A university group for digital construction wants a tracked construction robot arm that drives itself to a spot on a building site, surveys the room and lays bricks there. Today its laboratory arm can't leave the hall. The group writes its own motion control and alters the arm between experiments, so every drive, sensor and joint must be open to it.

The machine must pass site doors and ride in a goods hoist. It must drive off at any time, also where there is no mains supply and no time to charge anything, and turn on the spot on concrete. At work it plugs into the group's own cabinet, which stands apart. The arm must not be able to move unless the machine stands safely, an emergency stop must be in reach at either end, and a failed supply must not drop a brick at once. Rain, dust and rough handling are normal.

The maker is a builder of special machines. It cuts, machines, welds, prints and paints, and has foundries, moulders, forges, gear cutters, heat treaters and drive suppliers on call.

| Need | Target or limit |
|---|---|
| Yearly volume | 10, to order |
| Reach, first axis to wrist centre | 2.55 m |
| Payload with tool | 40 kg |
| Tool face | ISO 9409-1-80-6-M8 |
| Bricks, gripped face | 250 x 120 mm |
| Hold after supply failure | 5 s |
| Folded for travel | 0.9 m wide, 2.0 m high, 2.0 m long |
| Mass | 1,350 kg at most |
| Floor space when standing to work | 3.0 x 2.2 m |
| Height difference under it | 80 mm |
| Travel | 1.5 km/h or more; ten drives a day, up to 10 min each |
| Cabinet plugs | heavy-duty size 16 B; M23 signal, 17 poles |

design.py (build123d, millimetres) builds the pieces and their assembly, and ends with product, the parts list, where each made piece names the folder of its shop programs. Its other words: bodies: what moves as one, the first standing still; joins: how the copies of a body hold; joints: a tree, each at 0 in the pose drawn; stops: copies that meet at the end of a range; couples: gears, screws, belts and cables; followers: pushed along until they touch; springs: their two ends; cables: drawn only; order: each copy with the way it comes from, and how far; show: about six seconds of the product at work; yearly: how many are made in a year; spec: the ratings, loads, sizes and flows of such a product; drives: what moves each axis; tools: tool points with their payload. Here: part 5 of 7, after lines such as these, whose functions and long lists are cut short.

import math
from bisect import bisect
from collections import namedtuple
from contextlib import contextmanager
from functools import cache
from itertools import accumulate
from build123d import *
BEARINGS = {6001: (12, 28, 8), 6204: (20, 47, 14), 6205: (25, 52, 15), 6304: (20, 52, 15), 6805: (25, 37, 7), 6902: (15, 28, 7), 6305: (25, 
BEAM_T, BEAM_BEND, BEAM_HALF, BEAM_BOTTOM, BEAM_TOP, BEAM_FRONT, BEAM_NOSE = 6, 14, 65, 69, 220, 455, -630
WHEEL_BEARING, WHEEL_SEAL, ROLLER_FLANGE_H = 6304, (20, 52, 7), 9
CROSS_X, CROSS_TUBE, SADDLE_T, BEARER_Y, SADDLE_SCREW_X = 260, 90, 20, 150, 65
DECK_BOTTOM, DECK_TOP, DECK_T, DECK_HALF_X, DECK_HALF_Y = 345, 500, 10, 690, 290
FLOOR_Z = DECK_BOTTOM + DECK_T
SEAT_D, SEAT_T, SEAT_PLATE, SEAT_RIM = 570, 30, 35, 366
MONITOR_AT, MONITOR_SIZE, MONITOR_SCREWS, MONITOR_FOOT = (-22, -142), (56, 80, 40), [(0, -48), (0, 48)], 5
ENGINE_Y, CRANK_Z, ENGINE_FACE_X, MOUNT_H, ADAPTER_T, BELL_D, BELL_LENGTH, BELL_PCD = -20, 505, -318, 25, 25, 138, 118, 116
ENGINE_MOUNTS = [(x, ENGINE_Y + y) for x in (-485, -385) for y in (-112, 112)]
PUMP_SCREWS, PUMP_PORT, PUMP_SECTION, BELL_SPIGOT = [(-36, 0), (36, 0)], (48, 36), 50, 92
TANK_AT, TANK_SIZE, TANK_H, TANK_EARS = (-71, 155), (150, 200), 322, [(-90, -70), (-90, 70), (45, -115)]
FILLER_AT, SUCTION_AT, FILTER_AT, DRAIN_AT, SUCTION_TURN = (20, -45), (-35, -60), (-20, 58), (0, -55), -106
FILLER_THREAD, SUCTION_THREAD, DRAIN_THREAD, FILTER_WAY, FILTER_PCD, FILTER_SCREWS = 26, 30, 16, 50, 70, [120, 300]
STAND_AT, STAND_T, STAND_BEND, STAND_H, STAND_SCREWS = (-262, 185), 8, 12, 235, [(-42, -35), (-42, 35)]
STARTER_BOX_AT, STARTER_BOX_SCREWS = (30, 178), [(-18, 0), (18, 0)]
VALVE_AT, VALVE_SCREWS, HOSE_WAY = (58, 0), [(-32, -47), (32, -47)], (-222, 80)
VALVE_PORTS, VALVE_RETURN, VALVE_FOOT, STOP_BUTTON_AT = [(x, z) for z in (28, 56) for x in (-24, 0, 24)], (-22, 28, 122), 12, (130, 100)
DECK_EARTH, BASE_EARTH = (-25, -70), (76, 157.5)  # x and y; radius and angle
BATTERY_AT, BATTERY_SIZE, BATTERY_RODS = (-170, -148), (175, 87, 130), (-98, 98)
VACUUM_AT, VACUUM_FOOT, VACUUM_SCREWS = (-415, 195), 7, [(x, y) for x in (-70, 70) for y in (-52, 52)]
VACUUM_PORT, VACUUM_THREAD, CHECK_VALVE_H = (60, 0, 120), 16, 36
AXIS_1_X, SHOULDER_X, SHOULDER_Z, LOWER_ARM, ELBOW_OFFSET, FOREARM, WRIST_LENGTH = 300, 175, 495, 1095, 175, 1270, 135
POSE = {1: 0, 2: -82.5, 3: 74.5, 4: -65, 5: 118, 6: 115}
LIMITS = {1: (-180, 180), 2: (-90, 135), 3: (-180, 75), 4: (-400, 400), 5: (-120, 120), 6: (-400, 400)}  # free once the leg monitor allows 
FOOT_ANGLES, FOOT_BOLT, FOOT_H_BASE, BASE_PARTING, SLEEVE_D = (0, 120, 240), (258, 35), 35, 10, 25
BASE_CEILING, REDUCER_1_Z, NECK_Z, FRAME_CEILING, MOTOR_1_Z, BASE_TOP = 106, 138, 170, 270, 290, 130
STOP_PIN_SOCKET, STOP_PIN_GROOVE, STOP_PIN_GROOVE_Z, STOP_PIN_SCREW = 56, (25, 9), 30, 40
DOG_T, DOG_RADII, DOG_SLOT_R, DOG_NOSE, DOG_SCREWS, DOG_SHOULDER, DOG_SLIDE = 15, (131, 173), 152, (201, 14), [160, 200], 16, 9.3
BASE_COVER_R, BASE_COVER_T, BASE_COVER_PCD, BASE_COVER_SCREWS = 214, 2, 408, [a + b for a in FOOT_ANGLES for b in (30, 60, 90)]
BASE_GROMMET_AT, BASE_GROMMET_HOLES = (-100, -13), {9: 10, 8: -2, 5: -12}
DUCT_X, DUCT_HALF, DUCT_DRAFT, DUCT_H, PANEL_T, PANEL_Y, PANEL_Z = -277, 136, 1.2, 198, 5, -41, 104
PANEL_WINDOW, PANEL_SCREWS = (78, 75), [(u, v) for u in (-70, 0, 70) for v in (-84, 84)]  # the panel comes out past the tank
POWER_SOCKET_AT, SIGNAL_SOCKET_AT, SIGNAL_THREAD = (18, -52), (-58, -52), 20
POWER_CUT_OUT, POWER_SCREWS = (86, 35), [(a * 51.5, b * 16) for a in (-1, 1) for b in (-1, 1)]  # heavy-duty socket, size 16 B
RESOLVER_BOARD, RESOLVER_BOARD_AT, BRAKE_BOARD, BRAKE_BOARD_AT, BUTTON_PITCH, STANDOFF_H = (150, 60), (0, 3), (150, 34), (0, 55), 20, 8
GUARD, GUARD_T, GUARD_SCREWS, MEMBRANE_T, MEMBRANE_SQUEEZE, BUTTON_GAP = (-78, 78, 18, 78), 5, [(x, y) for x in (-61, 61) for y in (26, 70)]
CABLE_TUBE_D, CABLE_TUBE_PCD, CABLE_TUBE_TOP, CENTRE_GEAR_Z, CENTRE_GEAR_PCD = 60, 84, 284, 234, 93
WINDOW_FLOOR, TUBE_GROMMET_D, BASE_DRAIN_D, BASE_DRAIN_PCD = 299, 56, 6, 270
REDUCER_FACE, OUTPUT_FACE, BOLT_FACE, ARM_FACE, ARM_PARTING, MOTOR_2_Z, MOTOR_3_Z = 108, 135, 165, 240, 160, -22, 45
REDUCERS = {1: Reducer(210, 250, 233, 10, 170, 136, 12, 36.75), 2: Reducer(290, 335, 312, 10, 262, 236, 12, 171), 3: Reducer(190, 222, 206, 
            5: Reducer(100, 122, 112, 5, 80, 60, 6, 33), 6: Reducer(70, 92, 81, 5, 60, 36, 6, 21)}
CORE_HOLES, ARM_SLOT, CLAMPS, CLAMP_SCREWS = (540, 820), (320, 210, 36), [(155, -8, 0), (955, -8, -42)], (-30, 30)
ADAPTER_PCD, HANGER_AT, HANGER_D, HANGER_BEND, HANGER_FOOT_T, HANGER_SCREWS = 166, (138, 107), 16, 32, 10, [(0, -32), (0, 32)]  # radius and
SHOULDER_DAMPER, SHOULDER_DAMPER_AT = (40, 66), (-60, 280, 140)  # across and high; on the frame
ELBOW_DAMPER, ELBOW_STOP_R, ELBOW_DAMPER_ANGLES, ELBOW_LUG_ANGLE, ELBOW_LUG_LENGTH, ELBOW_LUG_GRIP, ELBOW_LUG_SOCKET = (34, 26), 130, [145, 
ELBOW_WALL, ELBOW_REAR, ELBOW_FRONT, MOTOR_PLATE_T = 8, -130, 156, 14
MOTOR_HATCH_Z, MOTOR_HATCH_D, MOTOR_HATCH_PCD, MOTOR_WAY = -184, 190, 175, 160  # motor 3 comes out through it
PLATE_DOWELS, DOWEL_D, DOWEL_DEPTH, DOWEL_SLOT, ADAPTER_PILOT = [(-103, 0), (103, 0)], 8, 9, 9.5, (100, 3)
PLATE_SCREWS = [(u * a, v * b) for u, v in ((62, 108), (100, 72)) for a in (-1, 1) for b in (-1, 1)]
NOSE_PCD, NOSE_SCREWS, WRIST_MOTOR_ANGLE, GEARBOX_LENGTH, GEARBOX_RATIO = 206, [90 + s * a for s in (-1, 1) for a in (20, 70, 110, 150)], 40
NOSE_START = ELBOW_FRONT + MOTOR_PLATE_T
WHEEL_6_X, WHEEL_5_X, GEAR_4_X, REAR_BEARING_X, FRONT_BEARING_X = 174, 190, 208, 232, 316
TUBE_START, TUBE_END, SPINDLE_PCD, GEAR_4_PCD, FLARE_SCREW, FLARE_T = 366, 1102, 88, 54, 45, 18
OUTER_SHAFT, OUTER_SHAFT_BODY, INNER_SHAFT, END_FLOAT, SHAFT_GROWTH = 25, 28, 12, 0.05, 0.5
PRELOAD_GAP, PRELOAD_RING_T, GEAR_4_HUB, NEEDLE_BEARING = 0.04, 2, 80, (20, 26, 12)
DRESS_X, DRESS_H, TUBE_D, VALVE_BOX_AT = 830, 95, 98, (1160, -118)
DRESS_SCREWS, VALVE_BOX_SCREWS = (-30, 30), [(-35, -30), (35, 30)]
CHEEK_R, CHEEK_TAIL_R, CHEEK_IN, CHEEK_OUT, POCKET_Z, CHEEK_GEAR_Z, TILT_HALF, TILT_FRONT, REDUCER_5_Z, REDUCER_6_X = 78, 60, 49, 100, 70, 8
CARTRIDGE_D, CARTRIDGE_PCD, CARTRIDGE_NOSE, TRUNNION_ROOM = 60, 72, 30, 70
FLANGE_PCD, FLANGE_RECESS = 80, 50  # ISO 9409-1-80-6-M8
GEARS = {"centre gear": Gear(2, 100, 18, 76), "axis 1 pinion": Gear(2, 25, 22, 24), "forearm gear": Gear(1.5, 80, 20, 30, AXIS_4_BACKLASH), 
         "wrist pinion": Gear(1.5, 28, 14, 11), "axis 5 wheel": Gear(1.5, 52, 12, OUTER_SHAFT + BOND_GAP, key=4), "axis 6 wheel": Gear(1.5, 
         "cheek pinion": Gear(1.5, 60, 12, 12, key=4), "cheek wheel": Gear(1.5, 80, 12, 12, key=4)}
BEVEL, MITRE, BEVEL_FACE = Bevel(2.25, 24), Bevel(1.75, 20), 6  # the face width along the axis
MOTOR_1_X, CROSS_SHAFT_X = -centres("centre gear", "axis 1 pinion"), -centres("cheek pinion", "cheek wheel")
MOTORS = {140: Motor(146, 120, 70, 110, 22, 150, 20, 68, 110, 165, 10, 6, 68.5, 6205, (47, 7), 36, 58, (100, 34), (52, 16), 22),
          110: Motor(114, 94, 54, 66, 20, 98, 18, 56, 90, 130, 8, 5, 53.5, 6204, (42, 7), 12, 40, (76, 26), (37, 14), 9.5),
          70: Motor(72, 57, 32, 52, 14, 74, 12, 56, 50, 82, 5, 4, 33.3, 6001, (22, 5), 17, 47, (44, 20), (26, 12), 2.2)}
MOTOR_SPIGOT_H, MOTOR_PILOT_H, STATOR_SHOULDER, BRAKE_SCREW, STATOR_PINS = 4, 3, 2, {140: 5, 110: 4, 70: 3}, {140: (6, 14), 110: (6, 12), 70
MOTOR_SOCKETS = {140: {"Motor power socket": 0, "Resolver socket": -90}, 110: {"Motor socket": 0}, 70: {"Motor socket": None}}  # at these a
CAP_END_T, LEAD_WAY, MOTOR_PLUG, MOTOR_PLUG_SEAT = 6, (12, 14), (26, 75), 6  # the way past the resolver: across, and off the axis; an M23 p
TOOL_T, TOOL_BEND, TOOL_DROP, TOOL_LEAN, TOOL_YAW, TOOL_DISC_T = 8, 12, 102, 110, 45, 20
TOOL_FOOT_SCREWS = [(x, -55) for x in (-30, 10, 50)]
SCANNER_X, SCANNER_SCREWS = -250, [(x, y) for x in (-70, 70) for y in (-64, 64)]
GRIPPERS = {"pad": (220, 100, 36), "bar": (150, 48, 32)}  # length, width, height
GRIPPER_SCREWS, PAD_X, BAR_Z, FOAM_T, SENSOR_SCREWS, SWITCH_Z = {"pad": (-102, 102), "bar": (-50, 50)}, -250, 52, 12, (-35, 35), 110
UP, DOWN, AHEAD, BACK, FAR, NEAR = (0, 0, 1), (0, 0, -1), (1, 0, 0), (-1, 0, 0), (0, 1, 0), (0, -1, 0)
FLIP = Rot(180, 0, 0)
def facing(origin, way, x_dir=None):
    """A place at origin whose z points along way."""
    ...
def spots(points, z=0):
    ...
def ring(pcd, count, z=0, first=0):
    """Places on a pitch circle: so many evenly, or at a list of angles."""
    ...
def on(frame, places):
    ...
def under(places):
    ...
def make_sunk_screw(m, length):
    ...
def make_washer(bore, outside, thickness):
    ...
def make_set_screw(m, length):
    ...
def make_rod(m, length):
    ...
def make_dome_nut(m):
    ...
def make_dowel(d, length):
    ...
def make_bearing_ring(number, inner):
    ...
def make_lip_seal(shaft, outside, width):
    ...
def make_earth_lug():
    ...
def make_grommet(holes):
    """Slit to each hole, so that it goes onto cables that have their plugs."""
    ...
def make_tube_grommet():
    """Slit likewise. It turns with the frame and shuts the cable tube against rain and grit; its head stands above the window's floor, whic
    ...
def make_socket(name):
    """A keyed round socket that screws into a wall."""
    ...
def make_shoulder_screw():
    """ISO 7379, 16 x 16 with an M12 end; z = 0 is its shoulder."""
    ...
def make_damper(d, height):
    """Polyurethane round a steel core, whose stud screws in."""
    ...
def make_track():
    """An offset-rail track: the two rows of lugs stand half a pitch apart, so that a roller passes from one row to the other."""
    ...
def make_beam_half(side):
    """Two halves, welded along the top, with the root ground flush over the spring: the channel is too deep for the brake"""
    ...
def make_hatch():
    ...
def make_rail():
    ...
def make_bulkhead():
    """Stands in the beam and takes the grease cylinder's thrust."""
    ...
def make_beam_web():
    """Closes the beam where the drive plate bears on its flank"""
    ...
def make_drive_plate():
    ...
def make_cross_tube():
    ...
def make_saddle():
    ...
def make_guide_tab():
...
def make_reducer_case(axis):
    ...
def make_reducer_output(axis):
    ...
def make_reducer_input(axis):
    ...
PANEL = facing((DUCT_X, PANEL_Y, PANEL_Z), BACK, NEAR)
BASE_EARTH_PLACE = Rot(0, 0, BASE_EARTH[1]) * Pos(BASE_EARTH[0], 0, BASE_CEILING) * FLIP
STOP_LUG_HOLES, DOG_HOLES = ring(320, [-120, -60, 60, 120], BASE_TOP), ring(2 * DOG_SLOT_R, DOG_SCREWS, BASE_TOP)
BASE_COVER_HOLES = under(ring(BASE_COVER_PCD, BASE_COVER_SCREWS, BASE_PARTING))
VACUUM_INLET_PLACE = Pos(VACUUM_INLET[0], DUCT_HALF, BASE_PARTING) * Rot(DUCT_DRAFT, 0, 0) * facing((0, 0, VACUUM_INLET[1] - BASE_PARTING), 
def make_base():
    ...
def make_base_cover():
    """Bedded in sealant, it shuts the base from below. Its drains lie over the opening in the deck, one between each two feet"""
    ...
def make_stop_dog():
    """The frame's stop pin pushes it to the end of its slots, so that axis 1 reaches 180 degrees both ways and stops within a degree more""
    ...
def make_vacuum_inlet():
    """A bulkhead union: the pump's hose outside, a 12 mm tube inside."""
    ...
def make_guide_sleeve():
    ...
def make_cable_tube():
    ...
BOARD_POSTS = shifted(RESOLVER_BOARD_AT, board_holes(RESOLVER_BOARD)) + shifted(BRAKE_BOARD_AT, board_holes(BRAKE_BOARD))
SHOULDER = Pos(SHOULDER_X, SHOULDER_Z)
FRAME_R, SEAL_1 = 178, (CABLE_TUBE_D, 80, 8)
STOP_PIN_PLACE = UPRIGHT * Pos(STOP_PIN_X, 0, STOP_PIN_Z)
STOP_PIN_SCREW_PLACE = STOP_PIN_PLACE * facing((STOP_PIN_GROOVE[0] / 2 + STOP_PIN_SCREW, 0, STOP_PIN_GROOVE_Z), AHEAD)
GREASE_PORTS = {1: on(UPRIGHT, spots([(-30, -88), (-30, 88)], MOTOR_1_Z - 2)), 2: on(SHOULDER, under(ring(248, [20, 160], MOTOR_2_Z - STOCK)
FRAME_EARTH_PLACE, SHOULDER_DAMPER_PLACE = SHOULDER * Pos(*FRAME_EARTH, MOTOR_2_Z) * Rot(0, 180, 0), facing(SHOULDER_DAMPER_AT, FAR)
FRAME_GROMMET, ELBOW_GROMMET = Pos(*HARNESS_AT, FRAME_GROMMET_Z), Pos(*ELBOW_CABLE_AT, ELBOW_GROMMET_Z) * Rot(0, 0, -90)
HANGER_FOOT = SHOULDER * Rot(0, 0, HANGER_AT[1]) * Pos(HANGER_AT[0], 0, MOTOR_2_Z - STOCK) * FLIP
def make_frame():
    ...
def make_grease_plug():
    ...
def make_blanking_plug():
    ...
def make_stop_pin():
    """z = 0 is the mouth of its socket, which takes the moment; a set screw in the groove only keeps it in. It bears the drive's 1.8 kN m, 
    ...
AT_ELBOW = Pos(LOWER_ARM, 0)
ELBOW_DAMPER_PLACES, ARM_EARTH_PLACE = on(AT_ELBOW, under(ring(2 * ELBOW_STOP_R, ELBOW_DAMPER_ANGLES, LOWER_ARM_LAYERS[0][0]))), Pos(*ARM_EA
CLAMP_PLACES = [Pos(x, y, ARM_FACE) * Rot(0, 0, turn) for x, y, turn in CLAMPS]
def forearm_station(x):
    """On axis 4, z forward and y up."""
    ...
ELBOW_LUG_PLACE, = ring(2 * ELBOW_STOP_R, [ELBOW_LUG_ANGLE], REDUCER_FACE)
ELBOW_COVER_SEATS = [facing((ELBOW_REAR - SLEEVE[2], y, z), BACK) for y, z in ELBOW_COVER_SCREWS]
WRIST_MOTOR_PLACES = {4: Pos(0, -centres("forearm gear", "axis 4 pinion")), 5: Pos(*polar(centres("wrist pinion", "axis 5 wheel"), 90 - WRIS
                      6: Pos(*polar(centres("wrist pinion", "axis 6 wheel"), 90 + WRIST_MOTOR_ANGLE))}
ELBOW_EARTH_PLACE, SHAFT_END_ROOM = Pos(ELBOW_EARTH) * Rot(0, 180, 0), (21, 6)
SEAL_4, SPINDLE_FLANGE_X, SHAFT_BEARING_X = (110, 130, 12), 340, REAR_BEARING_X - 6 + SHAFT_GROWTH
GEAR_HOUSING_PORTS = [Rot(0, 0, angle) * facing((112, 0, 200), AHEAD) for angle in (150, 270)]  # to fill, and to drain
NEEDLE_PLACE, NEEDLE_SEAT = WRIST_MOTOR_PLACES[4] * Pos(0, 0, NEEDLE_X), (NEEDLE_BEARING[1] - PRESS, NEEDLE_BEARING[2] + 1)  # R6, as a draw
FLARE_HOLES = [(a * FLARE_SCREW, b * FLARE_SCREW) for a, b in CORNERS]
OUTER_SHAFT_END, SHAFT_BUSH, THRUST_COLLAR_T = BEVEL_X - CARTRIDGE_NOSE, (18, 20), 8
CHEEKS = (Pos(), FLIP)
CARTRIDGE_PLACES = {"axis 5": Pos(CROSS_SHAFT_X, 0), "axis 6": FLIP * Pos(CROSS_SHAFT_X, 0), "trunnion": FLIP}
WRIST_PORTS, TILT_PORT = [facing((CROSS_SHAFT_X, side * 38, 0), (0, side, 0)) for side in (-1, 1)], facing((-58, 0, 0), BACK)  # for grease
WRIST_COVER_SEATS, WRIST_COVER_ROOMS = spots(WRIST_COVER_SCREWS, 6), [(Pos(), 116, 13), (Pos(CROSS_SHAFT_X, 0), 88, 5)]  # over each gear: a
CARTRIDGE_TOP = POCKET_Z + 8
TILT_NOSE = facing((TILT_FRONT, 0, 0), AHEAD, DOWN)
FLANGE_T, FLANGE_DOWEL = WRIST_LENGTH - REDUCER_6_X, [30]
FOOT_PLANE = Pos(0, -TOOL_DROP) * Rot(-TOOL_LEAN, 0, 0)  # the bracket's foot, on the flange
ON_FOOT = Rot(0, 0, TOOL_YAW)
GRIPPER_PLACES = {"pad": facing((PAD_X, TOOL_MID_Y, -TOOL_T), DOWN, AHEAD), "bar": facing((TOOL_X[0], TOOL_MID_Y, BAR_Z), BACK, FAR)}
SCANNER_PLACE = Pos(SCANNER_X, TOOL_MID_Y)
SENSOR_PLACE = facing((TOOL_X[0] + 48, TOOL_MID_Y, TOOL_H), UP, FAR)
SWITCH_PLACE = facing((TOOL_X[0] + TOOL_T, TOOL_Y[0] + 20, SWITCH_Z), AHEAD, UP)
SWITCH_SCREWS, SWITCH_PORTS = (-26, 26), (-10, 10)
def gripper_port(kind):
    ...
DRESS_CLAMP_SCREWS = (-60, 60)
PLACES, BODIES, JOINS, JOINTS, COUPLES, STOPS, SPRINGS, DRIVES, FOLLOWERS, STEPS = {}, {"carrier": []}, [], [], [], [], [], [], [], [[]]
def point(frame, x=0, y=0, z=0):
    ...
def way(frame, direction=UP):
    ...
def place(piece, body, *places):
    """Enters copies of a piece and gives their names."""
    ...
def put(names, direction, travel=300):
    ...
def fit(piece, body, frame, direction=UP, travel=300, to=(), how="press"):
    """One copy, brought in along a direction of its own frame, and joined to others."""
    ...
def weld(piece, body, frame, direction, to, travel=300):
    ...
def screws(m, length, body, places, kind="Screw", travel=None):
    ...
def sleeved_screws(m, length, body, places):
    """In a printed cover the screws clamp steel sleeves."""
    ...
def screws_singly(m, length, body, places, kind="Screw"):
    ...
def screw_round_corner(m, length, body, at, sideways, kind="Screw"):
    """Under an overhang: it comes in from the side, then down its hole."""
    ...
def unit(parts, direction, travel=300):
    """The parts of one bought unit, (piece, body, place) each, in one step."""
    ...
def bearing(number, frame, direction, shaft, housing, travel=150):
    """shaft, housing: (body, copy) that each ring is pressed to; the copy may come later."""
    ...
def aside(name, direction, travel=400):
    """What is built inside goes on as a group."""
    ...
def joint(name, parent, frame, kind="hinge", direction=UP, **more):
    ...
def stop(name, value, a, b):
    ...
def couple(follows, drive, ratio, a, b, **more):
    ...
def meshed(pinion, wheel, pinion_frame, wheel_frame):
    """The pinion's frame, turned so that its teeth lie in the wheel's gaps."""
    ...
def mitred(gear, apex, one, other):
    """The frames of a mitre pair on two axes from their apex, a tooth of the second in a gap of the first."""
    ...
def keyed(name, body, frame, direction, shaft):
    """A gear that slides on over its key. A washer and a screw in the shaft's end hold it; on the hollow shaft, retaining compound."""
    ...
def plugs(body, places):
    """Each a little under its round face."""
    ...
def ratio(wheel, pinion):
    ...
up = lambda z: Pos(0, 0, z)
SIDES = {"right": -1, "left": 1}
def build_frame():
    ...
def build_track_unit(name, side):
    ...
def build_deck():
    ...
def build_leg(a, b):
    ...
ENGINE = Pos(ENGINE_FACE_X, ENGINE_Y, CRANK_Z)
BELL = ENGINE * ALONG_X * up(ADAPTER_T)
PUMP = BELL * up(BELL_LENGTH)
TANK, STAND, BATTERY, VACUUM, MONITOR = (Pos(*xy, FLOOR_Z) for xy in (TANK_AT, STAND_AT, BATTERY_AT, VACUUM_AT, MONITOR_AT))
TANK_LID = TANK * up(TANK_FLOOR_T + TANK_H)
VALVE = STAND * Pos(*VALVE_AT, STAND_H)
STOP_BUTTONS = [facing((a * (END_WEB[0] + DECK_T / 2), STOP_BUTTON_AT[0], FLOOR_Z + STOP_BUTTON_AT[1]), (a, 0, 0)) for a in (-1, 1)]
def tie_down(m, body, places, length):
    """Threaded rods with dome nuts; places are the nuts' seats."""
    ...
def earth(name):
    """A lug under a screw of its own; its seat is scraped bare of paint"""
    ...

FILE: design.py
def build_power_pack():
    with aside("tank", UP):
        floor = fit("Tank floor", "carrier", TANK)
        shell = weld("Tank shell", "carrier", TANK * up(TANK_FLOOR_T), UP, floor)
        weld("Tank lid", "carrier", TANK_LID, UP, shell)
        fit("Tank fitting", "carrier", TANK_LID * SUCTION_PLACE)
        fit("Filler cap", "carrier", TANK_LID * Pos(*FILLER_AT, TANK_LID_T))
        fit("Return filter", "carrier", TANK_LID * FILTER_PLACE)
        screws(6, 16, "carrier", on(TANK_LID * FILTER_PLACE, ring(FILTER_PCD, FILTER_SCREWS, FILTER_FLANGE_T)))
        fit("Drain plug", "carrier", TANK * Pos(DRAIN_AT) * FLIP, travel=40)
    screws(8, 16, "carrier", on(TANK, spots(TANK_EARS, TANK_FLOOR_T)), travel=400)
    with aside("valve stand", UP):
        fit("Valve stand", "carrier", STAND)
        fit("Starter box", "carrier", STAND * STARTER_BOX)
        screws(6, 16, "carrier", on(STAND * STARTER_BOX, under(spots(STARTER_BOX_SCREWS, -STAND_T))))
    screws(8, 16, "carrier", on(STAND, spots(STAND_SCREWS, STAND_T)), travel=300)
    earth("deck")
    fit("Leg monitor", "carrier", MONITOR)
    screws(6, 16, "carrier", on(MONITOR, spots(MONITOR_SCREWS, MONITOR_FOOT)), travel=200)
    levers = {f"{name} lever": VALVE * pivot for name, pivot in zip(SIDES, LEVER_PIVOTS)}
    valve, *handles = unit([("Valve block", "carrier", VALVE), *(("Valve lever", name, frame) for name, frame in levers.items())], UP)
    screws(8, 20, "carrier", on(VALVE, spots(VALVE_SCREWS, VALVE_FOOT)), travel=120)
    for (name, frame), handle in zip(levers.items(), handles):
        joint(name, "carrier", frame, range=[-LEVER_THROW, LEVER_THROW], holds_by=[handle, valve])
        for end in (-LEVER_THROW, LEVER_THROW):
            stop(name, end, handle, valve)
    for button in STOP_BUTTONS:
        fit("Stop button", "carrier", button, travel=100)
        fit("Button nut", "carrier", button * up(-DECK_T) * FLIP, travel=50)
    fit("Battery", "carrier", BATTERY)
    fit("Battery strap", "carrier", BATTERY * up(BATTERY_SIZE[2]))
    tie_down(6, "carrier", on(BATTERY, spots([(x, 0) for x in BATTERY_RODS], BATTERY_SIZE[2] + 5)), 150)
    fit("Vacuum pump", "carrier", VACUUM)
    screws(8, 16, "carrier", on(VACUUM, spots(VACUUM_SCREWS, VACUUM_FOOT)), travel=200)
    fit("Check valve", "carrier", VACUUM * Pos(VACUUM_PORT), travel=60)
    mounts, crank = spots(ENGINE_MOUNTS, FLOOR_Z), ENGINE * ALONG_X
    with aside("engine", UP, 500):
        unit([("Crankcase", "carrier", ENGINE), ("Crankshaft", "crank", crank), ("Blower housing", "carrier", crank), ("Recoil starter", "carrier", crank),
              ("Fuel tank", "carrier", ENGINE), ("Silencer", "carrier", ENGINE), ("Fuel cap", "carrier", ENGINE * Pos(-32, -62, 326))], UP)
        put(place("Engine mount", "carrier", *mounts), DOWN)
        for foot in on(ENGINE, ENGINE_FEET):
            screw_round_corner(10, 25, "carrier", foot, (0, math.copysign(1, point(ENGINE.inverse() * foot)[1]), 0), "Bolt")
        fit("Pump adapter", "carrier", crank)
        coupling = fit("Coupling", "crank", crank)
        fit("Bell housing", "carrier", BELL)
        screws(10, 160, "carrier", on(BELL, ring(BELL_PCD, 4, BELL_LENGTH, 45)))
        unit([("Gear pump", "carrier", PUMP), ("Pump shaft", "crank", PUMP)], AHEAD)
        screws(8, 25, "carrier", on(PUMP, spots(PUMP_SCREWS, 12)), travel=140)
    JOINS.extend([coupling, shaft, "press"] for shaft in ("Crankshaft-1", "Pump shaft-1"))  # its two hubs slide on over keys, and set screws lock them
    screws(10, 20, "carrier", [p * up(-DECK_T) * FLIP for p in mounts], "Bolt")
    joint("crank", "carrier", crank)


# ---------------------------------------------------------------- arm
ARM = Pos(AXIS_1_X, 0, DECK_TOP + SEAT_T)
TURRET = ARM * Rot(90, 0, 0)
LOWER = TURRET * SHOULDER * Rot(0, 0, 90 - POSE[2])
ELBOW = LOWER * AT_ELBOW * Rot(0, 0, -90 - POSE[3])
DRESS = ELBOW * Pos(0, ELBOW_OFFSET)
WRIST = DRESS * Rot(POSE[4], 0, 0) * Pos(FOREARM, 0)
TUBE = WRIST * facing((-FOREARM, 0, 0), AHEAD, FAR)
NOSE = ELBOW * forearm_station(0)
TILT = WRIST * Rot(0, 0, -POSE[5])
FLANGE = TILT * facing((WRIST_LENGTH, 0, 0), AHEAD, DOWN) * Rot(0, 0, POSE[6])
TOOL = FLANGE * FOOT_PLANE * ON_FOOT
VALVE_BOX = DRESS * facing((VALVE_BOX_AT[0], DRESS_H + TOOL_T, VALVE_BOX_AT[1]), FAR, AHEAD)
MOTOR_ADAPTER = ELBOW * up(MOTOR_3_Z)
MOTOR_FRAMES = {1: ARM * Pos(MOTOR_1_X, 0, MOTOR_1_Z) * FLIP * Rot(0, 0, -90), 2: TURRET * SHOULDER * up(MOTOR_2_Z) * Rot(0, 0, 180), 3: MOTOR_ADAPTER * Rot(0, 0, 90),
                **{axis: NOSE * at * up(ELBOW_FRONT - GEARBOX_LENGTH * (axis == 4)) * Rot(0, 0, 90 if axis == 4 else -90) for axis, at in WRIST_MOTOR_PLACES.items()}}
EARTH_POINTS = {"deck": ("carrier", Pos(*DECK_EARTH, FLOOR_Z)), "base": ("carrier", ARM * BASE_EARTH_PLACE), "frame": ("frame", TURRET * FRAME_EARTH_PLACE),
                "lower arm": ("lower arm", LOWER * ARM_EARTH_PLACE), "elbow": ("elbow", NOSE * up(ELBOW_FRONT) * ELBOW_EARTH_PLACE)}
BASE_GROMMET = ARM * Pos(*BASE_GROMMET_AT, BASE_PARTING - BASE_COVER_T) * Rot(0, 0, 90) * FLIP
MOTOR_SIZES = {1: 140, 2: 140, 3: 110, 4: 70, 5: 70, 6: 70}
RATINGS = {1: (1500, 3750, 175), 2: (3100, 7500, 175), 3: (1130, 2600, 175), 4: (145, 300, 250), 5: (138, 280, 250), 6: (80, 170, 360)}  # N m rated and peak, degrees a second


def arm_axis(axis, parent, link, frame, direction=UP, **more):
    joint(f"axis {axis}", parent, frame, direction=direction, moves=link, range=[limit - POSE[axis] for limit in LIMITS[axis]], **more)


def motor_socket(axis, which=0):
    size = MOTOR_SIZES[axis]
    return MOTOR_FRAMES[axis] * up(motor_stations(size)[2]) * motor_socket_place(size, list(MOTOR_SOCKETS[size].values())[which])


def build_motor(axis, link, pinion, pinion_frame, screw_length):
    """Builds a motor aside with its pinion, and screws it to its link. Gives the pinion's name."""
    size, frame, rotor = MOTOR_SIZES[axis], MOTOR_FRAMES[axis], f"rotor {axis}"
    m, (front, rear, mouth, end) = MOTORS[size], motor_stations(size)
    middle, resolver_at = frame * up((front + rear) / 2), frame * up(mouth - resolver_depth(size))
    with aside(f"motor {axis}", way(frame, DOWN)):
        housing = fit(f"Motor housing {size}", link, frame * up(front))
        stator = fit(f"Stator {size}", link, middle, DOWN, to=housing)
        fit("Dowel {}x{}".format(*STATOR_PINS[size]), link, middle * stator_pin_place(size) * FLIP, DOWN, 40, housing)
        with aside(f"{rotor} set", way(frame)):
            shaft = fit(f"Motor shaft {size}", rotor, frame)
            magnets = fit(f"Rotor {size}", rotor, middle, to=shaft)
            rings = [bearing(m.bearing, frame * up(z), side, (rotor, shaft), (link, None))[1] for z, side in zip(bearing_stations(size), (UP, DOWN))]
        fit(f"Wave spring {size}", link, frame * up(bearing_stations(size)[0] + BEARINGS[m.bearing][2]), travel=100)
        shield = fit(f"Front shield {size}", link, frame)
        fit(f"Shaft seal {size}", link, frame * up(MOTOR_SPIGOT_H - m.seal[1]), to=shield)
        fit(f"Rear shield {size}", link, frame * up(rear), DOWN, to=rings[1])
        gear = fit(pinion, rotor, pinion_frame, (0, 0, round(Vector(way(pinion_frame)).dot(Vector(way(frame))))), to=shaft)  # the shaft's bare rear end stands on the press's table
        _, disc = unit([(f"Brake magnet {size}", link, frame * up(mouth)), (f"Brake disc {size}", rotor, frame * up(mouth))], way(frame, DOWN))
        JOINS.append([disc, shaft, "press"])
        screws(BRAKE_SCREW[size], 5 * math.ceil(m.brake[1] / 5 + BRAKE_SCREW[size] / 4), link, on(frame, under(brake_holes(size, mouth - m.brake[1]))))
        fit(f"Resolver rotor {size}", rotor, resolver_at, DOWN, to=shaft, how="glue")
        with aside(f"cap {axis}", way(frame, DOWN)):
            cap = fit(f"Motor cap {size}", link, frame * up(mouth))
            fit(f"Resolver stator {size}", link, resolver_at, to=cap, how="glue")
            for socket, angle in MOTOR_SOCKETS[size].items():
                fit(socket, link, frame * up(mouth) * motor_socket_place(size, angle), travel=60)
        tie_down(m.tie, link, on(frame, under(tie_holes(size, end))), 5 * math.ceil((front - end) / 5 + m.tie / 2))
    screws(m.screw, screw_length, link, on(frame, under(mounting_holes(size, -m.front))), travel=-end + screw_length)
    joint(rotor, link, frame)
    rated, peak, speed = RATINGS[axis]
    DRIVES.append({"joint": f"axis {axis}", "by": [stator, magnets], "rated": rated, "peak": peak, "speed": speed, "brake": True, **({"with": f"axis {axis - 1}"} if axis > 4 else {})})
    return gear


def reducer(axis, case, output, direction, extra=()):
    """case, output: (body, place)."""
    return unit([(f"Reducer {axis} case", *case), (f"Reducer {axis} output", *output), *extra], direction)


def build_base_and_frame():
    arm_axis(1, "carrier", "frame", ARM)
    frame = fit("Frame", "frame", TURRET)
    fit("Axis 1 seal", "frame", ARM * up(FRAME_CEILING), DOWN, to=frame)
    for ports in GREASE_PORTS.values():
        put(place("Grease plug", "frame", *on(TURRET, ports)), way(TURRET * ports[0]), 30)
    face, gear_at = ARM * up(REDUCER_1_Z) * FLIP, ARM * up(CENTRE_GEAR_Z)
    with aside("reducer 1", DOWN):
        _, output, sun = reducer(1, ("frame", face), ("carrier", face), UP, [("Reducer 1 input", "centre gear", face)])
        gear = fit("Centre gear", "centre gear", gear_at)
        screws(6, 30, "centre gear", on(gear_at, ring(CENTRE_GEAR_PCD, 6, GEARS["centre gear"].width)))
    screws(10, 35, "frame", on(face, case_holes(1, REDUCER_FLANGES[1][1])))
    pin = fit("Stop pin", "frame", TURRET * STOP_PIN_PLACE, DOWN)
    screws(8, STOP_PIN_SCREW, "frame", [TURRET * STOP_PIN_SCREW_PLACE], "Set screw")
    fit("Shoulder damper", "frame", TURRET * SHOULDER_DAMPER_PLACE, travel=100)  # the lower arm meets it 2 degrees past the end of axis 2
    with aside("base", DOWN):
        fit("Base", "carrier", ARM)
        put(place("Blanking plug", "carrier", *on(ARM, STOP_LUG_HOLES)), UP, 30)
        dog = fit("Stop dog", "stop dog", ARM * up(BASE_TOP), travel=60)
        guides = put(place("Shoulder screw", "carrier", *on(ARM, DOG_HOLES)), UP, 60)
        fit("Vacuum inlet", "carrier", ARM * VACUUM_INLET_PLACE, travel=60)
        earth("base")
    joint("stop dog", "carrier", ARM * up(BASE_TOP), range=[-DOG_SLIDE, DOG_SLIDE])
    for end, guide in zip((-DOG_SLIDE, DOG_SLIDE), guides):
        stop("stop dog", end, dog, guide)
    FOLLOWERS.append({"joint": "stop dog", "between": [dog, pin], "pushed": True})
    screws(12, 50, "carrier", on(ARM, under(output_holes(1, BASE_CEILING))), travel=200)
    fit("Cable tube", "carrier", ARM * up(BASE_CEILING), DOWN)
    screws(6, 16, "carrier", on(ARM, under(ring(CABLE_TUBE_PCD, 3, BASE_CEILING - 6))), travel=200)
    cover = fit("Base cover", "carrier", ARM * up(BASE_PARTING), DOWN, 60)
    screws(5, 12, "carrier", [ARM * p * up(BASE_COVER_T) for p in BASE_COVER_HOLES])
    fit("Base grommet", "carrier", BASE_GROMMET, travel=60, to=cover)
    grommet, = place("Tube grommet", "frame", ARM * up(WINDOW_FLOOR))
    STEPS[-1].append({"put": [grommet], "path": [[0, 0, 11], [20, 0, 0], [0, 200, 0]]})
    JOINS.append([grommet, frame, "press"])
    pinion = build_motor(1, "frame", "Axis 1 pinion", meshed("axis 1 pinion", "centre gear", MOTOR_FRAMES[1] * up(MOTORS[140].shoulder), gear_at), 35)
    joint("centre gear", "frame", gear_at)
    couple("centre gear", "axis 1", REDUCERS[1].ratio, sun, output, unit=True)
    couple("rotor 1", "centre gear", ratio("centre gear", "axis 1 pinion"), pinion, gear)
    panel = ARM * PANEL
    with aside("connector panel", BACK):
        fit("Connector panel", "carrier", panel)
        posts = on(panel, under(spots(BOARD_POSTS)))
        put(place("Standoff", "carrier", *posts), AHEAD, 40)
        for name, xy in (("Resolver board", RESOLVER_BOARD_AT), ("Brake board", BRAKE_BOARD_AT)):
            fit(name, "carrier", panel * Pos(*xy, -STANDOFF_H - 1.6), DOWN)
        screws(3, 6, "carrier", [p * up(STANDOFF_H + 1.6) for p in posts])
        for name, xy in (("Power socket", POWER_SOCKET_AT), ("Signal socket", SIGNAL_SOCKET_AT)):
            fit(name, "carrier", panel * Pos(*xy, PANEL_T), travel=60)
        screws(4, 10, "carrier", on(panel, spots(shifted(POWER_SOCKET_AT, POWER_SCREWS), PANEL_T + 5)))
        guard = panel * up(PANEL_T + MEMBRANE_T - MEMBRANE_SQUEEZE)
        fit("Button membrane", "carrier", panel * up(PANEL_T), travel=60)
        fit("Button guard", "carrier", guard, travel=60)
        screws(4, 10, "carrier", on(guard, spots(GUARD_SCREWS, GUARD_T)))
    screws(6, 16, "carrier", on(panel, spots(PANEL_SCREWS, PANEL_T)))


def build_lower_arm():
    face = TURRET * SHOULDER * up(OUTPUT_FACE)
    arm_axis(2, "frame", "lower arm", face, DOWN)
    _, output = reducer(2, ("frame", face), ("lower arm", LOWER * up(OUTPUT_FACE)), NEAR)
    screws(10, 35, "frame", on(face, case_holes(2, REDUCER_FLANGES[2][1])))
    couple("rotor 2", "axis 2", REDUCERS[2].ratio, build_motor(2, "frame", "Reducer 2 input", face, 35), output, unit=True)
    earth("frame")
    with aside("hanger", FAR):
        foot = fit("Hanger foot", "frame", TURRET * HANGER_FOOT)
        weld("Hose hanger", "frame", TURRET * Pos(HANGER_FOOT.position), DOWN, foot)
    screws(10, 25, "frame", on(TURRET * HANGER_FOOT, spots(HANGER_SCREWS, HANGER_FOOT_T)))
    fit("Grommet", "frame", TURRET * FRAME_GROMMET, travel=60, to="Frame-1")
    fit("Lower arm", "lower arm", LOWER)
    screws(12, 50, "lower arm", on(LOWER, output_holes(2, BOLT_FACE)), travel=150)
    put(place("Elbow damper", "lower arm", *on(LOWER, ELBOW_DAMPER_PLACES)), FAR, 60)
    earth("lower arm")


def build_cartridge(name, body, bevel, bevel_frame, gear, gear_frame):
    """A cross shaft with its bearings and both gears, screwed into a cheek. Gives the names of the gears and the sleeve."""
    frame = WRIST * CARTRIDGE_PLACES[name]
    with aside(f"{name} cartridge", way(frame)):
        sleeve = fit("Cartridge", "forearm", frame)
        shaft = fit("Cross shaft", body, gear_frame * up(-CHEEK_GEAR_Z))
        for z, side in ((CARTRIDGE_NOSE, DOWN), (CARTRIDGE_TOP - BEARINGS[6902][2], UP)):
            bearing(6902, frame * up(z), side, (body, shaft), ("forearm", sleeve))
        cone_gear = fit(bevel, body, bevel_frame, DOWN, to=shaft)
    screws(5, 16, "forearm", on(frame, ring(CARTRIDGE_PCD, 3, CARTRIDGE_TOP)))
    joint(body, "forearm", frame)
    return cone_gear, keyed(gear, body, gear_frame, UP, shaft), sleeve

def build_wrist():
    arm_axis(5, "forearm", "wrist", WRIST, DOWN)
    arm_axis(6, "wrist", "flange", FLANGE, after={"axis 5": -POSE[5]})  # the tool lies folded against the forearm
    housing = fit("Wrist housing", "forearm", WRIST)
    plugs("forearm", on(WRIST, WRIST_PORTS))
    apex = WRIST * Pos(CROSS_SHAFT_X, 0)
    pair_5, pair_6, pair_tilt = mitred(BEVEL, apex, BACK, UP), mitred(MITRE, apex, BACK, DOWN), mitred(MITRE, TILT, AHEAD, DOWN)
    with aside("drive shafts", way(TUBE, DOWN)):
        outer = fit("Outer shaft", "shaft 5", NOSE)
        fit("Shaft bush", "shaft 5", NOSE * up(WHEEL_5_X) * FLIP, to=outer)
        bearing(6305, TUBE * up(TUBE_END - 4), UP, ("shaft 5", outer), ("forearm", housing))
        bevel_5 = fit("Bevel pinion", "shaft 5", pair_5[0], DOWN, to=outer)
        with aside("inner shaft", way(TUBE), 1100):
            inner = fit("Inner shaft", "shaft 6", NOSE)
            fit("Steady bush", "shaft 6", NOSE * up((WHEEL_5_X + OUTER_SHAFT_END) / 2), travel=600, to=inner, how="glue")
            fit("Thrust collar", "shaft 6", NOSE * up(OUTER_SHAFT_END - SHAFT_BUSH[1] - 2 * END_FLOAT), to=inner)
        fit("Shaft bush", "shaft 5", NOSE * up(OUTER_SHAFT_END - END_FLOAT), to=outer)
        bevel_6 = fit("Mitre gear", "shaft 6", pair_6[0], DOWN, to=inner)
    face_6 = TILT * TILT_NOSE * up(REDUCER_6_X - TILT_FRONT)
    with aside("tilt", way(WRIST, AHEAD)):
        tilt = fit("Tilt housing", "wrist", TILT)
        plugs("wrist", [TILT * TILT_PORT])
        trunnion_ring, _ = bearing(6812, TILT * up(-TILT_HALF), DOWN, ("forearm", None), ("wrist", tilt))
        with aside("reducer 6", way(face_6)):
            _, output_6, input_6 = reducer(6, ("wrist", face_6), ("flange", FLANGE * up(-FLANGE_T)), UP, [("Reducer 6 input", "input 6", face_6)])
            mitre = fit("Mitre gear", "input 6", pair_tilt[0], DOWN, to=input_6)
        screws(5, 20, "wrist", on(face_6, case_holes(6, REDUCER_FLANGES[6][1])))
        fit("Tool flange", "flange", FLANGE)
        screws(6, 25, "flange", on(FLANGE, output_holes(6, -13)))
    face_5, turned_5 = (frame * up(REDUCER_5_Z) * FLIP for frame in (WRIST, TILT))
    _, output_5, input_5 = reducer(5, ("forearm", face_5), ("wrist", turned_5), way(WRIST), [("Reducer 5 input", "input 5", face_5)])
    screws(5, 16, "forearm", on(face_5, under(case_holes(5, REDUCER_FLANGES[5][0]))))
    screws(6, 40, "wrist", on(turned_5, under(output_holes(5, REDUCER_ENDS[5][0] + 8))))
    wheel_at = {side: WRIST * cheek * up(CHEEK_GEAR_Z) for side, cheek in zip((5, 6), CHEEKS)}
    pinion_at = {side: meshed("cheek pinion", "cheek wheel", frame * Pos(CROSS_SHAFT_X, 0), frame) for side, frame in wheel_at.items()}
    wheel_5 = keyed("cheek wheel", "input 5", wheel_at[5], UP, input_5)
    joint("input 5", "forearm", WRIST)
    joint("input 6", "wrist", face_6)
    cone_5, pinion_5, _ = build_cartridge("axis 5", "cross shaft 5", "Bevel wheel", pair_5[1], "cheek pinion", pinion_at[5])
    cone_t, wheel_6, sleeve = build_cartridge("trunnion", "trunnion shaft", "Mitre gear", pair_tilt[1], "cheek wheel", wheel_at[6])
    cone_6, pinion_6, _ = build_cartridge("axis 6", "cross shaft 6", "Mitre gear", pair_6[1], "cheek pinion", pinion_at[6])
    JOINS.append([trunnion_ring, sleeve, "press"])  # a close sliding seat: this is the floating bearing of axis 5
    for cheek in CHEEKS:
        cover = WRIST * cheek * up(CHEEK_OUT)
        fit("Wrist cover", "forearm", cover)
        screws(5, 16, "forearm", on(cover, WRIST_COVER_SEATS))
    # Each wrist drive also turns with the axes that it passes, 4 and 5
    couple("input 5", "axis 5", REDUCERS[5].ratio, input_5, output_5, unit=True)
    couple("cross shaft 5", "input 5", -ratio("cheek wheel", "cheek pinion"), pinion_5, wheel_5)
    couple("shaft 5", "cross shaft 5", 1, bevel_5, cone_5)
    couple("input 6", "axis 6", -REDUCERS[6].ratio, input_6, output_6, unit=True)
    couple("trunnion shaft", "input 6", -1, cone_t, mitre)
    couple("cross shaft 6", "trunnion shaft", -ratio("cheek wheel", "cheek pinion"), pinion_6, wheel_6)
    couple("shaft 6", "cross shaft 6", 1, bevel_6, cone_6)
    return {5: outer, 6: inner}


def build_forearm():
    arm_axis(4, "elbow", "forearm", NOSE * up(FRONT_BEARING_X))
    housing = fit("Gear housing", "elbow", NOSE)
    plugs("elbow", on(NOSE, GEAR_HOUSING_PORTS))
    rings = [bearing(7014, NOSE * up(x), side, ("forearm", None), ("elbow", housing))[0] for x, side in ((REAR_BEARING_X, DOWN), (FRONT_BEARING_X, UP))]
    fit("Needle bearing", "elbow", NOSE * NEEDLE_PLACE, DOWN, 100, housing)
    fit("Axis 4 seal", "elbow", NOSE * up(TUBE_START - 1 - SEAL_4[2]), to=housing)
    with aside("tube", way(TUBE)):
        fit("Forearm spindle", "forearm", TUBE, to=rings)
        fit("Forearm tube", "forearm", TUBE)
        screws(8, 30, "forearm", on(TUBE, under(ring(SPINDLE_PCD, 6, SPINDLE_FLANGE_X + 9, 30))), travel=180)
    with aside("wrist", way(TUBE), 1100):
        shafts = build_wrist()
    for x, y in FLARE_HOLES:
        screw_round_corner(10, 35, "forearm", TUBE * Pos(x, y, TUBE_END - FLARE_T) * FLIP, way(TUBE, (math.copysign(1, x), 0, 0)))
    wheel_at = {5: NOSE * up(WHEEL_5_X), 6: NOSE * up(WHEEL_6_X)}
    bearing(6805, NOSE * up(SHAFT_BEARING_X), DOWN, ("shaft 5", shafts[5]), ("forearm", None))
    gear_at = TUBE * up(GEAR_4_X)
    fit("Preload ring", "forearm", TUBE * up(REAR_BEARING_X - PRELOAD_RING_T), DOWN)
    gear = fit("Forearm gear", "forearm", gear_at, DOWN)
    screws(8, 25, "forearm", on(gear_at, under(ring(GEAR_4_PCD, 6, 9))))
    fit("Wheel spacer", "shaft 5", NOSE, DOWN, to=shafts[5], how="glue")
    wheels = {axis: keyed(f"axis {axis} wheel", f"shaft {axis}", frame, DOWN, shafts[axis]) for axis, frame in wheel_at.items()}
    plate_at = NOSE * up(ELBOW_FRONT)
    with aside("motor plate", way(NOSE, DOWN)):
        plate = fit("Motor plate", "elbow", plate_at)
        for at in spots(PLATE_DOWELS, MOTOR_PLATE_T / 2 - 15):
            fit("Dowel 8x30", "elbow", plate_at * at, travel=60, to=plate)
        earth("elbow")
        gearbox_at = plate_at * WRIST_MOTOR_PLACES[4]
        with aside("gearbox 4", way(NOSE, DOWN)):
            _, output = unit([("Gearbox case", "elbow", gearbox_at), ("Gearbox output", "pinion 4", gearbox_at)], UP)
            pinion = fit("Axis 4 pinion", "pinion 4", meshed("axis 4 pinion", "forearm gear", gearbox_at * up(GEAR_4_X - ELBOW_FRONT), gear_at), to=output)
        joint("pinion 4", "elbow", gearbox_at)
        couple("pinion 4", "axis 4", -ratio("forearm gear", "axis 4 pinion"), pinion, gear)
        couple("rotor 4", "pinion 4", GEARBOX_RATIO, build_motor(4, "elbow", "Gearbox sun", MOTOR_FRAMES[4], 90), output, unit=True)
        for axis, seat_at in ((5, up(MOTORS[70].tip) * FLIP), (6, up(MOTORS[70].shoulder))):
            joint(f"shaft {axis}", "elbow", wheel_at[axis])
            pinion = build_motor(axis, "elbow", "Wrist pinion", meshed("wrist pinion", f"axis {axis} wheel", MOTOR_FRAMES[axis] * seat_at, wheel_at[axis]), 25)
            couple(f"rotor {axis}", f"shaft {axis}", -ratio(f"axis {axis} wheel", "wrist pinion"), pinion, wheels[axis])
    screws(6, 20, "elbow", on(plate_at, under(ring(NOSE_PCD, NOSE_SCREWS, 7))), travel=260)


def build_upper_arm():
    face = ELBOW * up(OUTPUT_FACE)
    arm_axis(3, "lower arm", "elbow", face, DOWN, after={"axis 2": -POSE[2]})  # laid back, the upper arm would swing down onto the engine
    build_forearm()
    housing = fit("Elbow housing", "elbow", ELBOW, BACK)
    screws_singly(8, 30, "elbow", on(NOSE, spots(PLATE_SCREWS, NOSE_START)))
    lug_at = ELBOW * ELBOW_LUG_PLACE * up(-ELBOW_LUG_SOCKET)
    fit("Stop lug", "elbow", lug_at * FLIP, DOWN, 60)
    screws(12, 40, "elbow", [lug_at * up(ELBOW_LUG_GRIP)])
    with aside("drive 3", NEAR):
        _, output = reducer(3, ("elbow", face), ("lower arm", LOWER * AT_ELBOW * up(OUTPUT_FACE)), NEAR)
        plugs("elbow", on(face, REDUCER_3_PORTS))
        fit("Motor adapter", "elbow", MOTOR_ADAPTER, DOWN)
        screws(6, 25, "elbow", on(MOTOR_ADAPTER, under(ring(ADAPTER_PCD, 6))))
    screws(8, 30, "elbow", on(face, case_holes(3, REDUCER_FLANGES[3][1])))
    couple("rotor 3", "axis 3", REDUCERS[3].ratio, build_motor(3, "elbow", "Reducer 3 input", face, 30), output, unit=True)
    hatch = ELBOW * up(MOTOR_HATCH_Z) * FLIP
    fit("Motor hatch", "elbow", hatch)
    screws(5, 12, "elbow", on(hatch, ring(MOTOR_HATCH_PCD, 6, 3)))
    fit("Grommet", "elbow", ELBOW * ELBOW_GROMMET, travel=60, to=housing)
    # The motors' plugs go in through the rear opening.
    STEPS[-1].append({"put": place("Motor plug", "elbow", motor_socket(3) * up(MOTOR_PLUG_SEAT)), "path": [way(ELBOW, move) for move in ((0, 15, 0), (0, 0, 50), (-200, 0, 0))]})
    for axis in WRIST_MOTOR_PLACES:
        fit("Motor plug", "elbow", motor_socket(axis) * up(MOTOR_PLUG_SEAT), travel=150)
    fit("Elbow cover", "elbow", ELBOW, BACK)
    sleeved_screws(6, 20, "elbow", on(ELBOW, ELBOW_COVER_SEATS))


def build_tool():
    fit("Dowel 8x20", "flange", FLANGE * ring(FLANGE_PCD, FLANGE_DOWEL, TOOL_T - 20)[0], travel=60, to="Tool flange-1")
    with aside("tool", way(FLANGE)):
        fit("Tool plate", "flange", TOOL)
        for kind, at in GRIPPER_PLACES.items():
            gripper = fit(f"Gripper {kind}", "flange", TOOL * at)
            screws(6, 16, "flange", on(TOOL * at, under(spots([(u, 0) for u in GRIPPER_SCREWS[kind]], -TOOL_T))))
            fit(f"Foam {kind}", "flange", TOOL * at * up(GRIPPERS[kind][2]), to=gripper, how="glue")
            fit("Push fitting", "flange", TOOL * at * gripper_port(kind), travel=25)
        fit("Line scanner", "flange", TOOL * SENSOR_PLACE)
        screws(6, 16, "flange", on(TOOL * SENSOR_PLACE, under(spots([(u, 0) for u in SENSOR_SCREWS], -TOOL_T))))
        fit("Vacuum switch", "flange", TOOL * SWITCH_PLACE)
        screws(4, 12, "flange", on(TOOL * SWITCH_PLACE, spots([(u, 0) for u in SWITCH_SCREWS], 4)))
        unit([(f"Scanner {what}", "flange", TOOL * SCANNER_PLACE) for what in ("base", "case", "window")], way(TOOL))
        screws(6, 16, "flange", on(TOOL * SCANNER_PLACE, under(spots(SCANNER_SCREWS, -TOOL_T))))
        fit("Tool bracket", "flange", FLANGE, way(FOOT_PLANE))
        screws(8, 16, "flange", on(FLANGE * FOOT_PLANE, under(spots(TOOL_FOOT_SCREWS, -TOOL_T))))
    fit("Tool disc", "flange", FLANGE, travel=60)
    screws(8, 35, "flange", on(FLANGE, ring(FLANGE_PCD, 6, TOOL_T + TOOL_DISC_T - 9)))


def build_dress():
    for at in CLAMP_PLACES:
        fit("Cable clamp", "lower arm", LOWER * at * facing((0, 0, 0), AHEAD, FAR), FAR)
        screws(6, 16, "lower arm", on(LOWER * at, spots([(0, v) for v in CLAMP_SCREWS], 8)))
    clamp, plate = DRESS * facing((DRESS_X, 0, 0), AHEAD, DOWN), DRESS * facing((0, DRESS_H, 0), FAR, AHEAD)
    with aside("valve box", way(DRESS, FAR)):
        fit("Dress plate", "forearm", plate)
        fit("Dress saddle", "forearm", clamp, NEAR, to="Forearm tube-1", how="clamp")
        screws(8, 20, "forearm", on(plate, spots([(DRESS_X, v) for v in DRESS_SCREWS], TOOL_T)))
        fit("Valve box", "forearm", VALVE_BOX)
        screws(6, 16, "forearm", on(VALVE_BOX, under(spots(VALVE_BOX_SCREWS, -TOOL_T))))
    fit("Dress strap", "forearm", clamp, NEAR, 80, "Forearm tube-1", "clamp")
    screws(8, 50, "forearm", [clamp * facing((u, -35, 0), NEAR) for u in DRESS_CLAMP_SCREWS])


def build_robot():
    build_frame()
    for name, side in SIDES.items():
        build_track_unit(name, side)
    with aside("deck", UP, 600):
        build_deck()
        for corner in CORNERS:
            build_leg(*corner)
        build_power_pack()
    screws(12, 40, "carrier", [Pos(x, y, BEAM_TOP) * FLIP for x in BEARER_SCREWS for y in (-BEARER_Y, BEARER_Y)])
    put(place("Guide sleeve", "carrier", *on(ARM, SLEEVE_BOLTS)), UP, 60)
    with aside("arm", UP, 700):
        build_base_and_frame()
        build_lower_arm()
        with aside("upper arm", FAR):
            build_upper_arm()
        screws(10, 45, "lower arm", on(LOWER * AT_ELBOW, output_holes(3, BOLT_FACE)), travel=150)
        build_dress()
        build_tool()
    screws_singly(16, 60, "carrier", [ARM * p * up(FOOT_H_BASE) for p in ARM_BOLTS])


build_robot()


def copies(piece, shape):
    return [at * shape for at in PLACES[piece]]


if __name__ == "__main__":
    assembly = Compound(children=[
        *copies("Right beam half", make_beam_half(-1)),  # Right beam half
        *copies("Left beam half", make_beam_half(1)),  # Left beam half
        *copies("Bulkhead", make_bulkhead()),  # Bulkhead
        *copies("Beam web", make_beam_web()),  # Beam web
        *copies("Rail", make_rail()),  # Rail
        *copies("Drive plate", make_drive_plate()),  # Drive plate
        *copies("Guide tab", make_guide_tab()),  # Guide tab
        *copies("Cross tube", make_cross_tube()),  # Cross tube
        *copies("Saddle", make_saddle()),  # Saddle
        *copies("Tension piston", make_tension_piston()),  # Tension piston
        *copies("Piston ring", make_piston_ring()),  # Piston ring
        *copies("Recoil spring", make_recoil_spring()),  # Recoil spring
        *copies("Yoke plate", make_yoke_plate()),  # Yoke plate
        *copies("Yoke washer", make_washer(13, 37, 3)),  # Yoke washer
        *copies("Idler", make_idler()),  # Idler
        *copies("Idler axle", make_idler_axle()),  # Idler axle
        *copies("Bearing 6304 inner", make_bearing_ring(6304, inner=True)),  # Bearing 6304 inner
        *copies("Bearing 6304 outer", make_bearing_ring(6304, inner=False)),  # Bearing 6304 outer
        *copies("Circlip", make_circlip()),  # Circlip
        *copies("Wheel seal", make_lip_seal(*WHEEL_SEAL)),  # Wheel seal
        *copies("Yoke cheek", make_yoke_cheek()),  # Yoke cheek
        *copies("Grease cylinder", make_grease_cylinder()),  # Grease cylinder
        *copies("Grease nipple", make_grease_nipple()),  # Grease nipple
        *copies("Hatch", make_hatch()),  # Hatch
        *copies("Track guide", make_track_guide()),  # Track guide
        *copies("Roller", make_roller()),  # Roller
        *copies("Roller axle", make_roller_axle()),  # Roller axle
        *copies("Roller washer", make_washer(13, 37, 3)),  # Roller washer
        *copies("Travel motor", make_travel_motor()),  # Travel motor
        *copies("Travel hub", make_travel_hub()),  # Travel hub
        *copies("Sprocket", make_sprocket()),  # Sprocket
        *copies("Track", make_track()),  # Track
        *copies("Deck floor", make_deck_floor()),  # Deck floor
        *copies("Bearer", make_bearer()),  # Bearer
        *copies("Battery frame", make_battery_frame()),  # Battery frame
        *copies("Side web", make_side_web()),  # Side web
        *copies("Deck rib", make_deck_rib()),  # Deck rib
        *copies("End web", make_end_web()),  # End web
        *copies("Corner web", make_corner_web()),  # Corner web
        *copies("Hinge lug", make_hinge_lug()),  # Hinge lug
        *copies("Deck top", make_deck_top()),  # Deck top
        *copies("Upper hinge lug", make_upper_hinge_lug()),  # Upper hinge lug
        *copies("Arm seat", make_arm_seat()),  # Arm seat
        *copies("Knuckle", make_knuckle()),  # Knuckle
        *copies("Opposite knuckle", make_opposite_knuckle()),  # Opposite knuckle
        *copies("Outer leg", make_outer_leg()),  # Outer leg
        *copies("Hinge bush", make_hinge_bush()),  # Hinge bush
        *copies("Inner leg", make_inner_leg()),  # Inner leg
        *copies("Jack barrel", make_jack_barrel()),  # Jack barrel
        *copies("Jack nut", make_jack_nut()),  # Jack nut
        *copies("Leg slider", make_leg_slider()),  # Leg slider
        *copies("Leg pad", make_leg_pad()),  # Leg pad
        *copies("Sunk screw M5x12", make_sunk_screw(5, 12)),  # Sunk screw M5x12
        *copies("Dowel 8x80", make_dowel(8, 80)),  # Dowel 8x80
        *copies("Plunger case", make_plunger_case()),  # Plunger case
        *copies("Plunger", make_plunger()),  # Plunger
        *copies("Load sensor", make_load_sensor()),  # Load sensor
        *copies("Jack spindle", make_jack_spindle()),  # Jack spindle
        *copies("Jack foot", make_jack_foot()),  # Jack foot
        *copies("Foot washer", make_washer(10.5, 30, 2.5)),  # Foot washer
        *copies("Hinge pin", make_hinge_pin()),  # Hinge pin
        *copies("Hinge cap", make_hinge_cap()),  # Hinge cap
        *copies("Long lock pin", make_long_lock_pin()),  # Long lock pin
        *copies("Lock pin", make_lock_pin()),  # Lock pin
        *copies("Leg sensor", make_leg_sensor()),  # Leg sensor
        *copies("Leg monitor", make_leg_monitor()),  # Leg monitor
        *copies("Tank floor", make_tank_floor()),  # Tank floor
        *copies("Tank shell", make_tank_shell()),  # Tank shell
        *copies("Tank lid", make_tank_lid()),  # Tank lid
        *copies("Filler cap", make_filler_cap()),  # Filler cap
        *copies("Tank fitting", make_tank_fitting()),  # Tank fitting
        *copies("Return filter", make_return_filter()),  # Return filter
        *copies("Drain plug", make_drain_plug()),  # Drain plug
        *copies("Valve stand", make_valve_stand()),  # Valve stand
        *copies("Starter box", make_starter_box()),  # Starter box
        *copies("Earth lug", make_earth_lug()),  # Earth lug
        *copies("Valve block", make_valve_block()),  # Valve block
        *copies("Valve lever", make_valve_lever()),  # Valve lever
        *copies("Stop button", make_stop_button()),  # Stop button
        *copies("Button nut", make_button_nut()),  # Button nut
        *copies("Battery", make_battery()),  # Battery
        *copies("Battery strap", make_battery_strap()),  # Battery strap
        *copies("Rod M6x150", make_rod(6, 150)),  # Rod M6x150
        *copies("Dome nut M6", make_dome_nut(6)),  # Dome nut M6
        *copies("Vacuum pump", make_vacuum_pump()),  # Vacuum pump
        *copies("Check valve", make_check_valve()),  # Check valve
        *copies("Crankcase", make_crankcase()),  # Crankcase
        *copies("Crankshaft", make_crankshaft()),  # Crankshaft
        *copies("Blower housing", make_blower_housing()),  # Blower housing
        *copies("Recoil starter", make_recoil_starter()),  # Recoil starter
        *copies("Fuel tank", make_fuel_tank()),  # Fuel tank
        *copies("Silencer", make_silencer()),  # Silencer
        *copies("Fuel cap", make_fuel_cap()),  # Fuel cap
        *copies("Engine mount", make_engine_mount()),  # Engine mount
        *copies("Pump adapter", make_pump_adapter()),  # Pump adapter
        *copies("Coupling", make_coupling()),  # Coupling
        *copies("Bell housing", make_bell_housing()),  # Bell housing
        *copies("Gear pump", make_gear_pump()),  # Gear pump
        *copies("Pump shaft", make_pump_shaft()),  # Pump shaft
        *copies("Guide sleeve", make_guide_sleeve()),  # Guide sleeve
        *copies("Frame", make_frame()),  # Frame
        *copies("Axis 1 seal", make_lip_seal(*SEAL_1)),  # Axis 1 seal
        *copies("Grease plug", make_grease_plug()),  # Grease plug
        *copies("Reducer 1 case", make_reducer_case(1)),  # Reducer 1 case
        *copies("Reducer 1 output", make_reducer_output(1)),  # Reducer 1 output
        *copies("Reducer 1 input", make_reducer_input(1)),  # Reducer 1 input
        *copies("Centre gear", make_centre_gear()),  # Centre gear
        *copies("Stop pin", make_stop_pin()),  # Stop pin
        *copies("Set screw M8x40", make_set_screw(8, STOP_PIN_SCREW)),  # Set screw M8x40
        *copies("Shoulder damper", make_damper(*SHOULDER_DAMPER)),  # Shoulder damper
        *copies("Base", make_base()),  # Base
        *copies("Blanking plug", make_blanking_plug()),  # Blanking plug
        *copies("Stop dog", make_stop_dog()),  # Stop dog
        *copies("Shoulder screw", make_shoulder_screw()),  # Shoulder screw
        *copies("Vacuum inlet", make_vacuum_inlet()),  # Vacuum inlet
        *copies("Cable tube", make_cable_tube()),  # Cable tube
        *copies("Base cover", make_base_cover()),  # Base cover
        *copies("Base grommet", make_grommet(BASE_GROMMET_HOLES)),  # Base grommet
        *copies("Tube grommet", make_tube_grommet()),  # Tube grommet
        *copies("Motor housing 140", make_motor_housing(140)),  # Motor housing 140
        *copies("Stator 140", make_stator(140)),  # Stator 140
        *copies("Dowel 6x14", make_dowel(6, 14)),  # Dowel 6x14
        *copies("Motor shaft 140", make_motor_shaft(140)),  # Motor shaft 140
        *copies("Rotor 140", make_rotor(140)),  # Rotor 140
        *copies("Bearing 6205 inner", make_bearing_ring(6205, inner=True)),  # Bearing 6205 inner
        *copies("Bearing 6205 outer", make_bearing_ring(6205, inner=False)),  # Bearing 6205 outer
        *copies("Wave spring 140", make_wave_spring(140)),  # Wave spring 140
        *copies("Front shield 140", make_front_shield(140)),  # Front shield 140
        *copies("Shaft seal 140", make_lip_seal(BEARINGS[MOTORS[140].bearing][0], *MOTORS[140].seal)),  # Shaft seal 140
        *copies("Rear shield 140", make_rear_shield(140)),  # Rear shield 140
        *copies("Brake magnet 140", make_brake_magnet(140)),  # Brake magnet 140
        *copies("Brake disc 140", make_brake_disc(140)),  # Brake disc 140
        *copies("Resolver rotor 140", make_resolver(140, stator=False)),  # Resolver rotor 140
        *copies("Motor cap 140", make_motor_cap(140)),  # Motor cap 140
        *copies("Resolver stator 140", make_resolver(140, stator=True)),  # Resolver stator 140
        *copies("Motor power socket", make_socket("Motor power socket")),  # Motor power socket
        *copies("Resolver socket", make_socket("Resolver socket")),  # Resolver socket
        *copies("Rod M6x255", make_rod(6, 255)),  # Rod M6x255
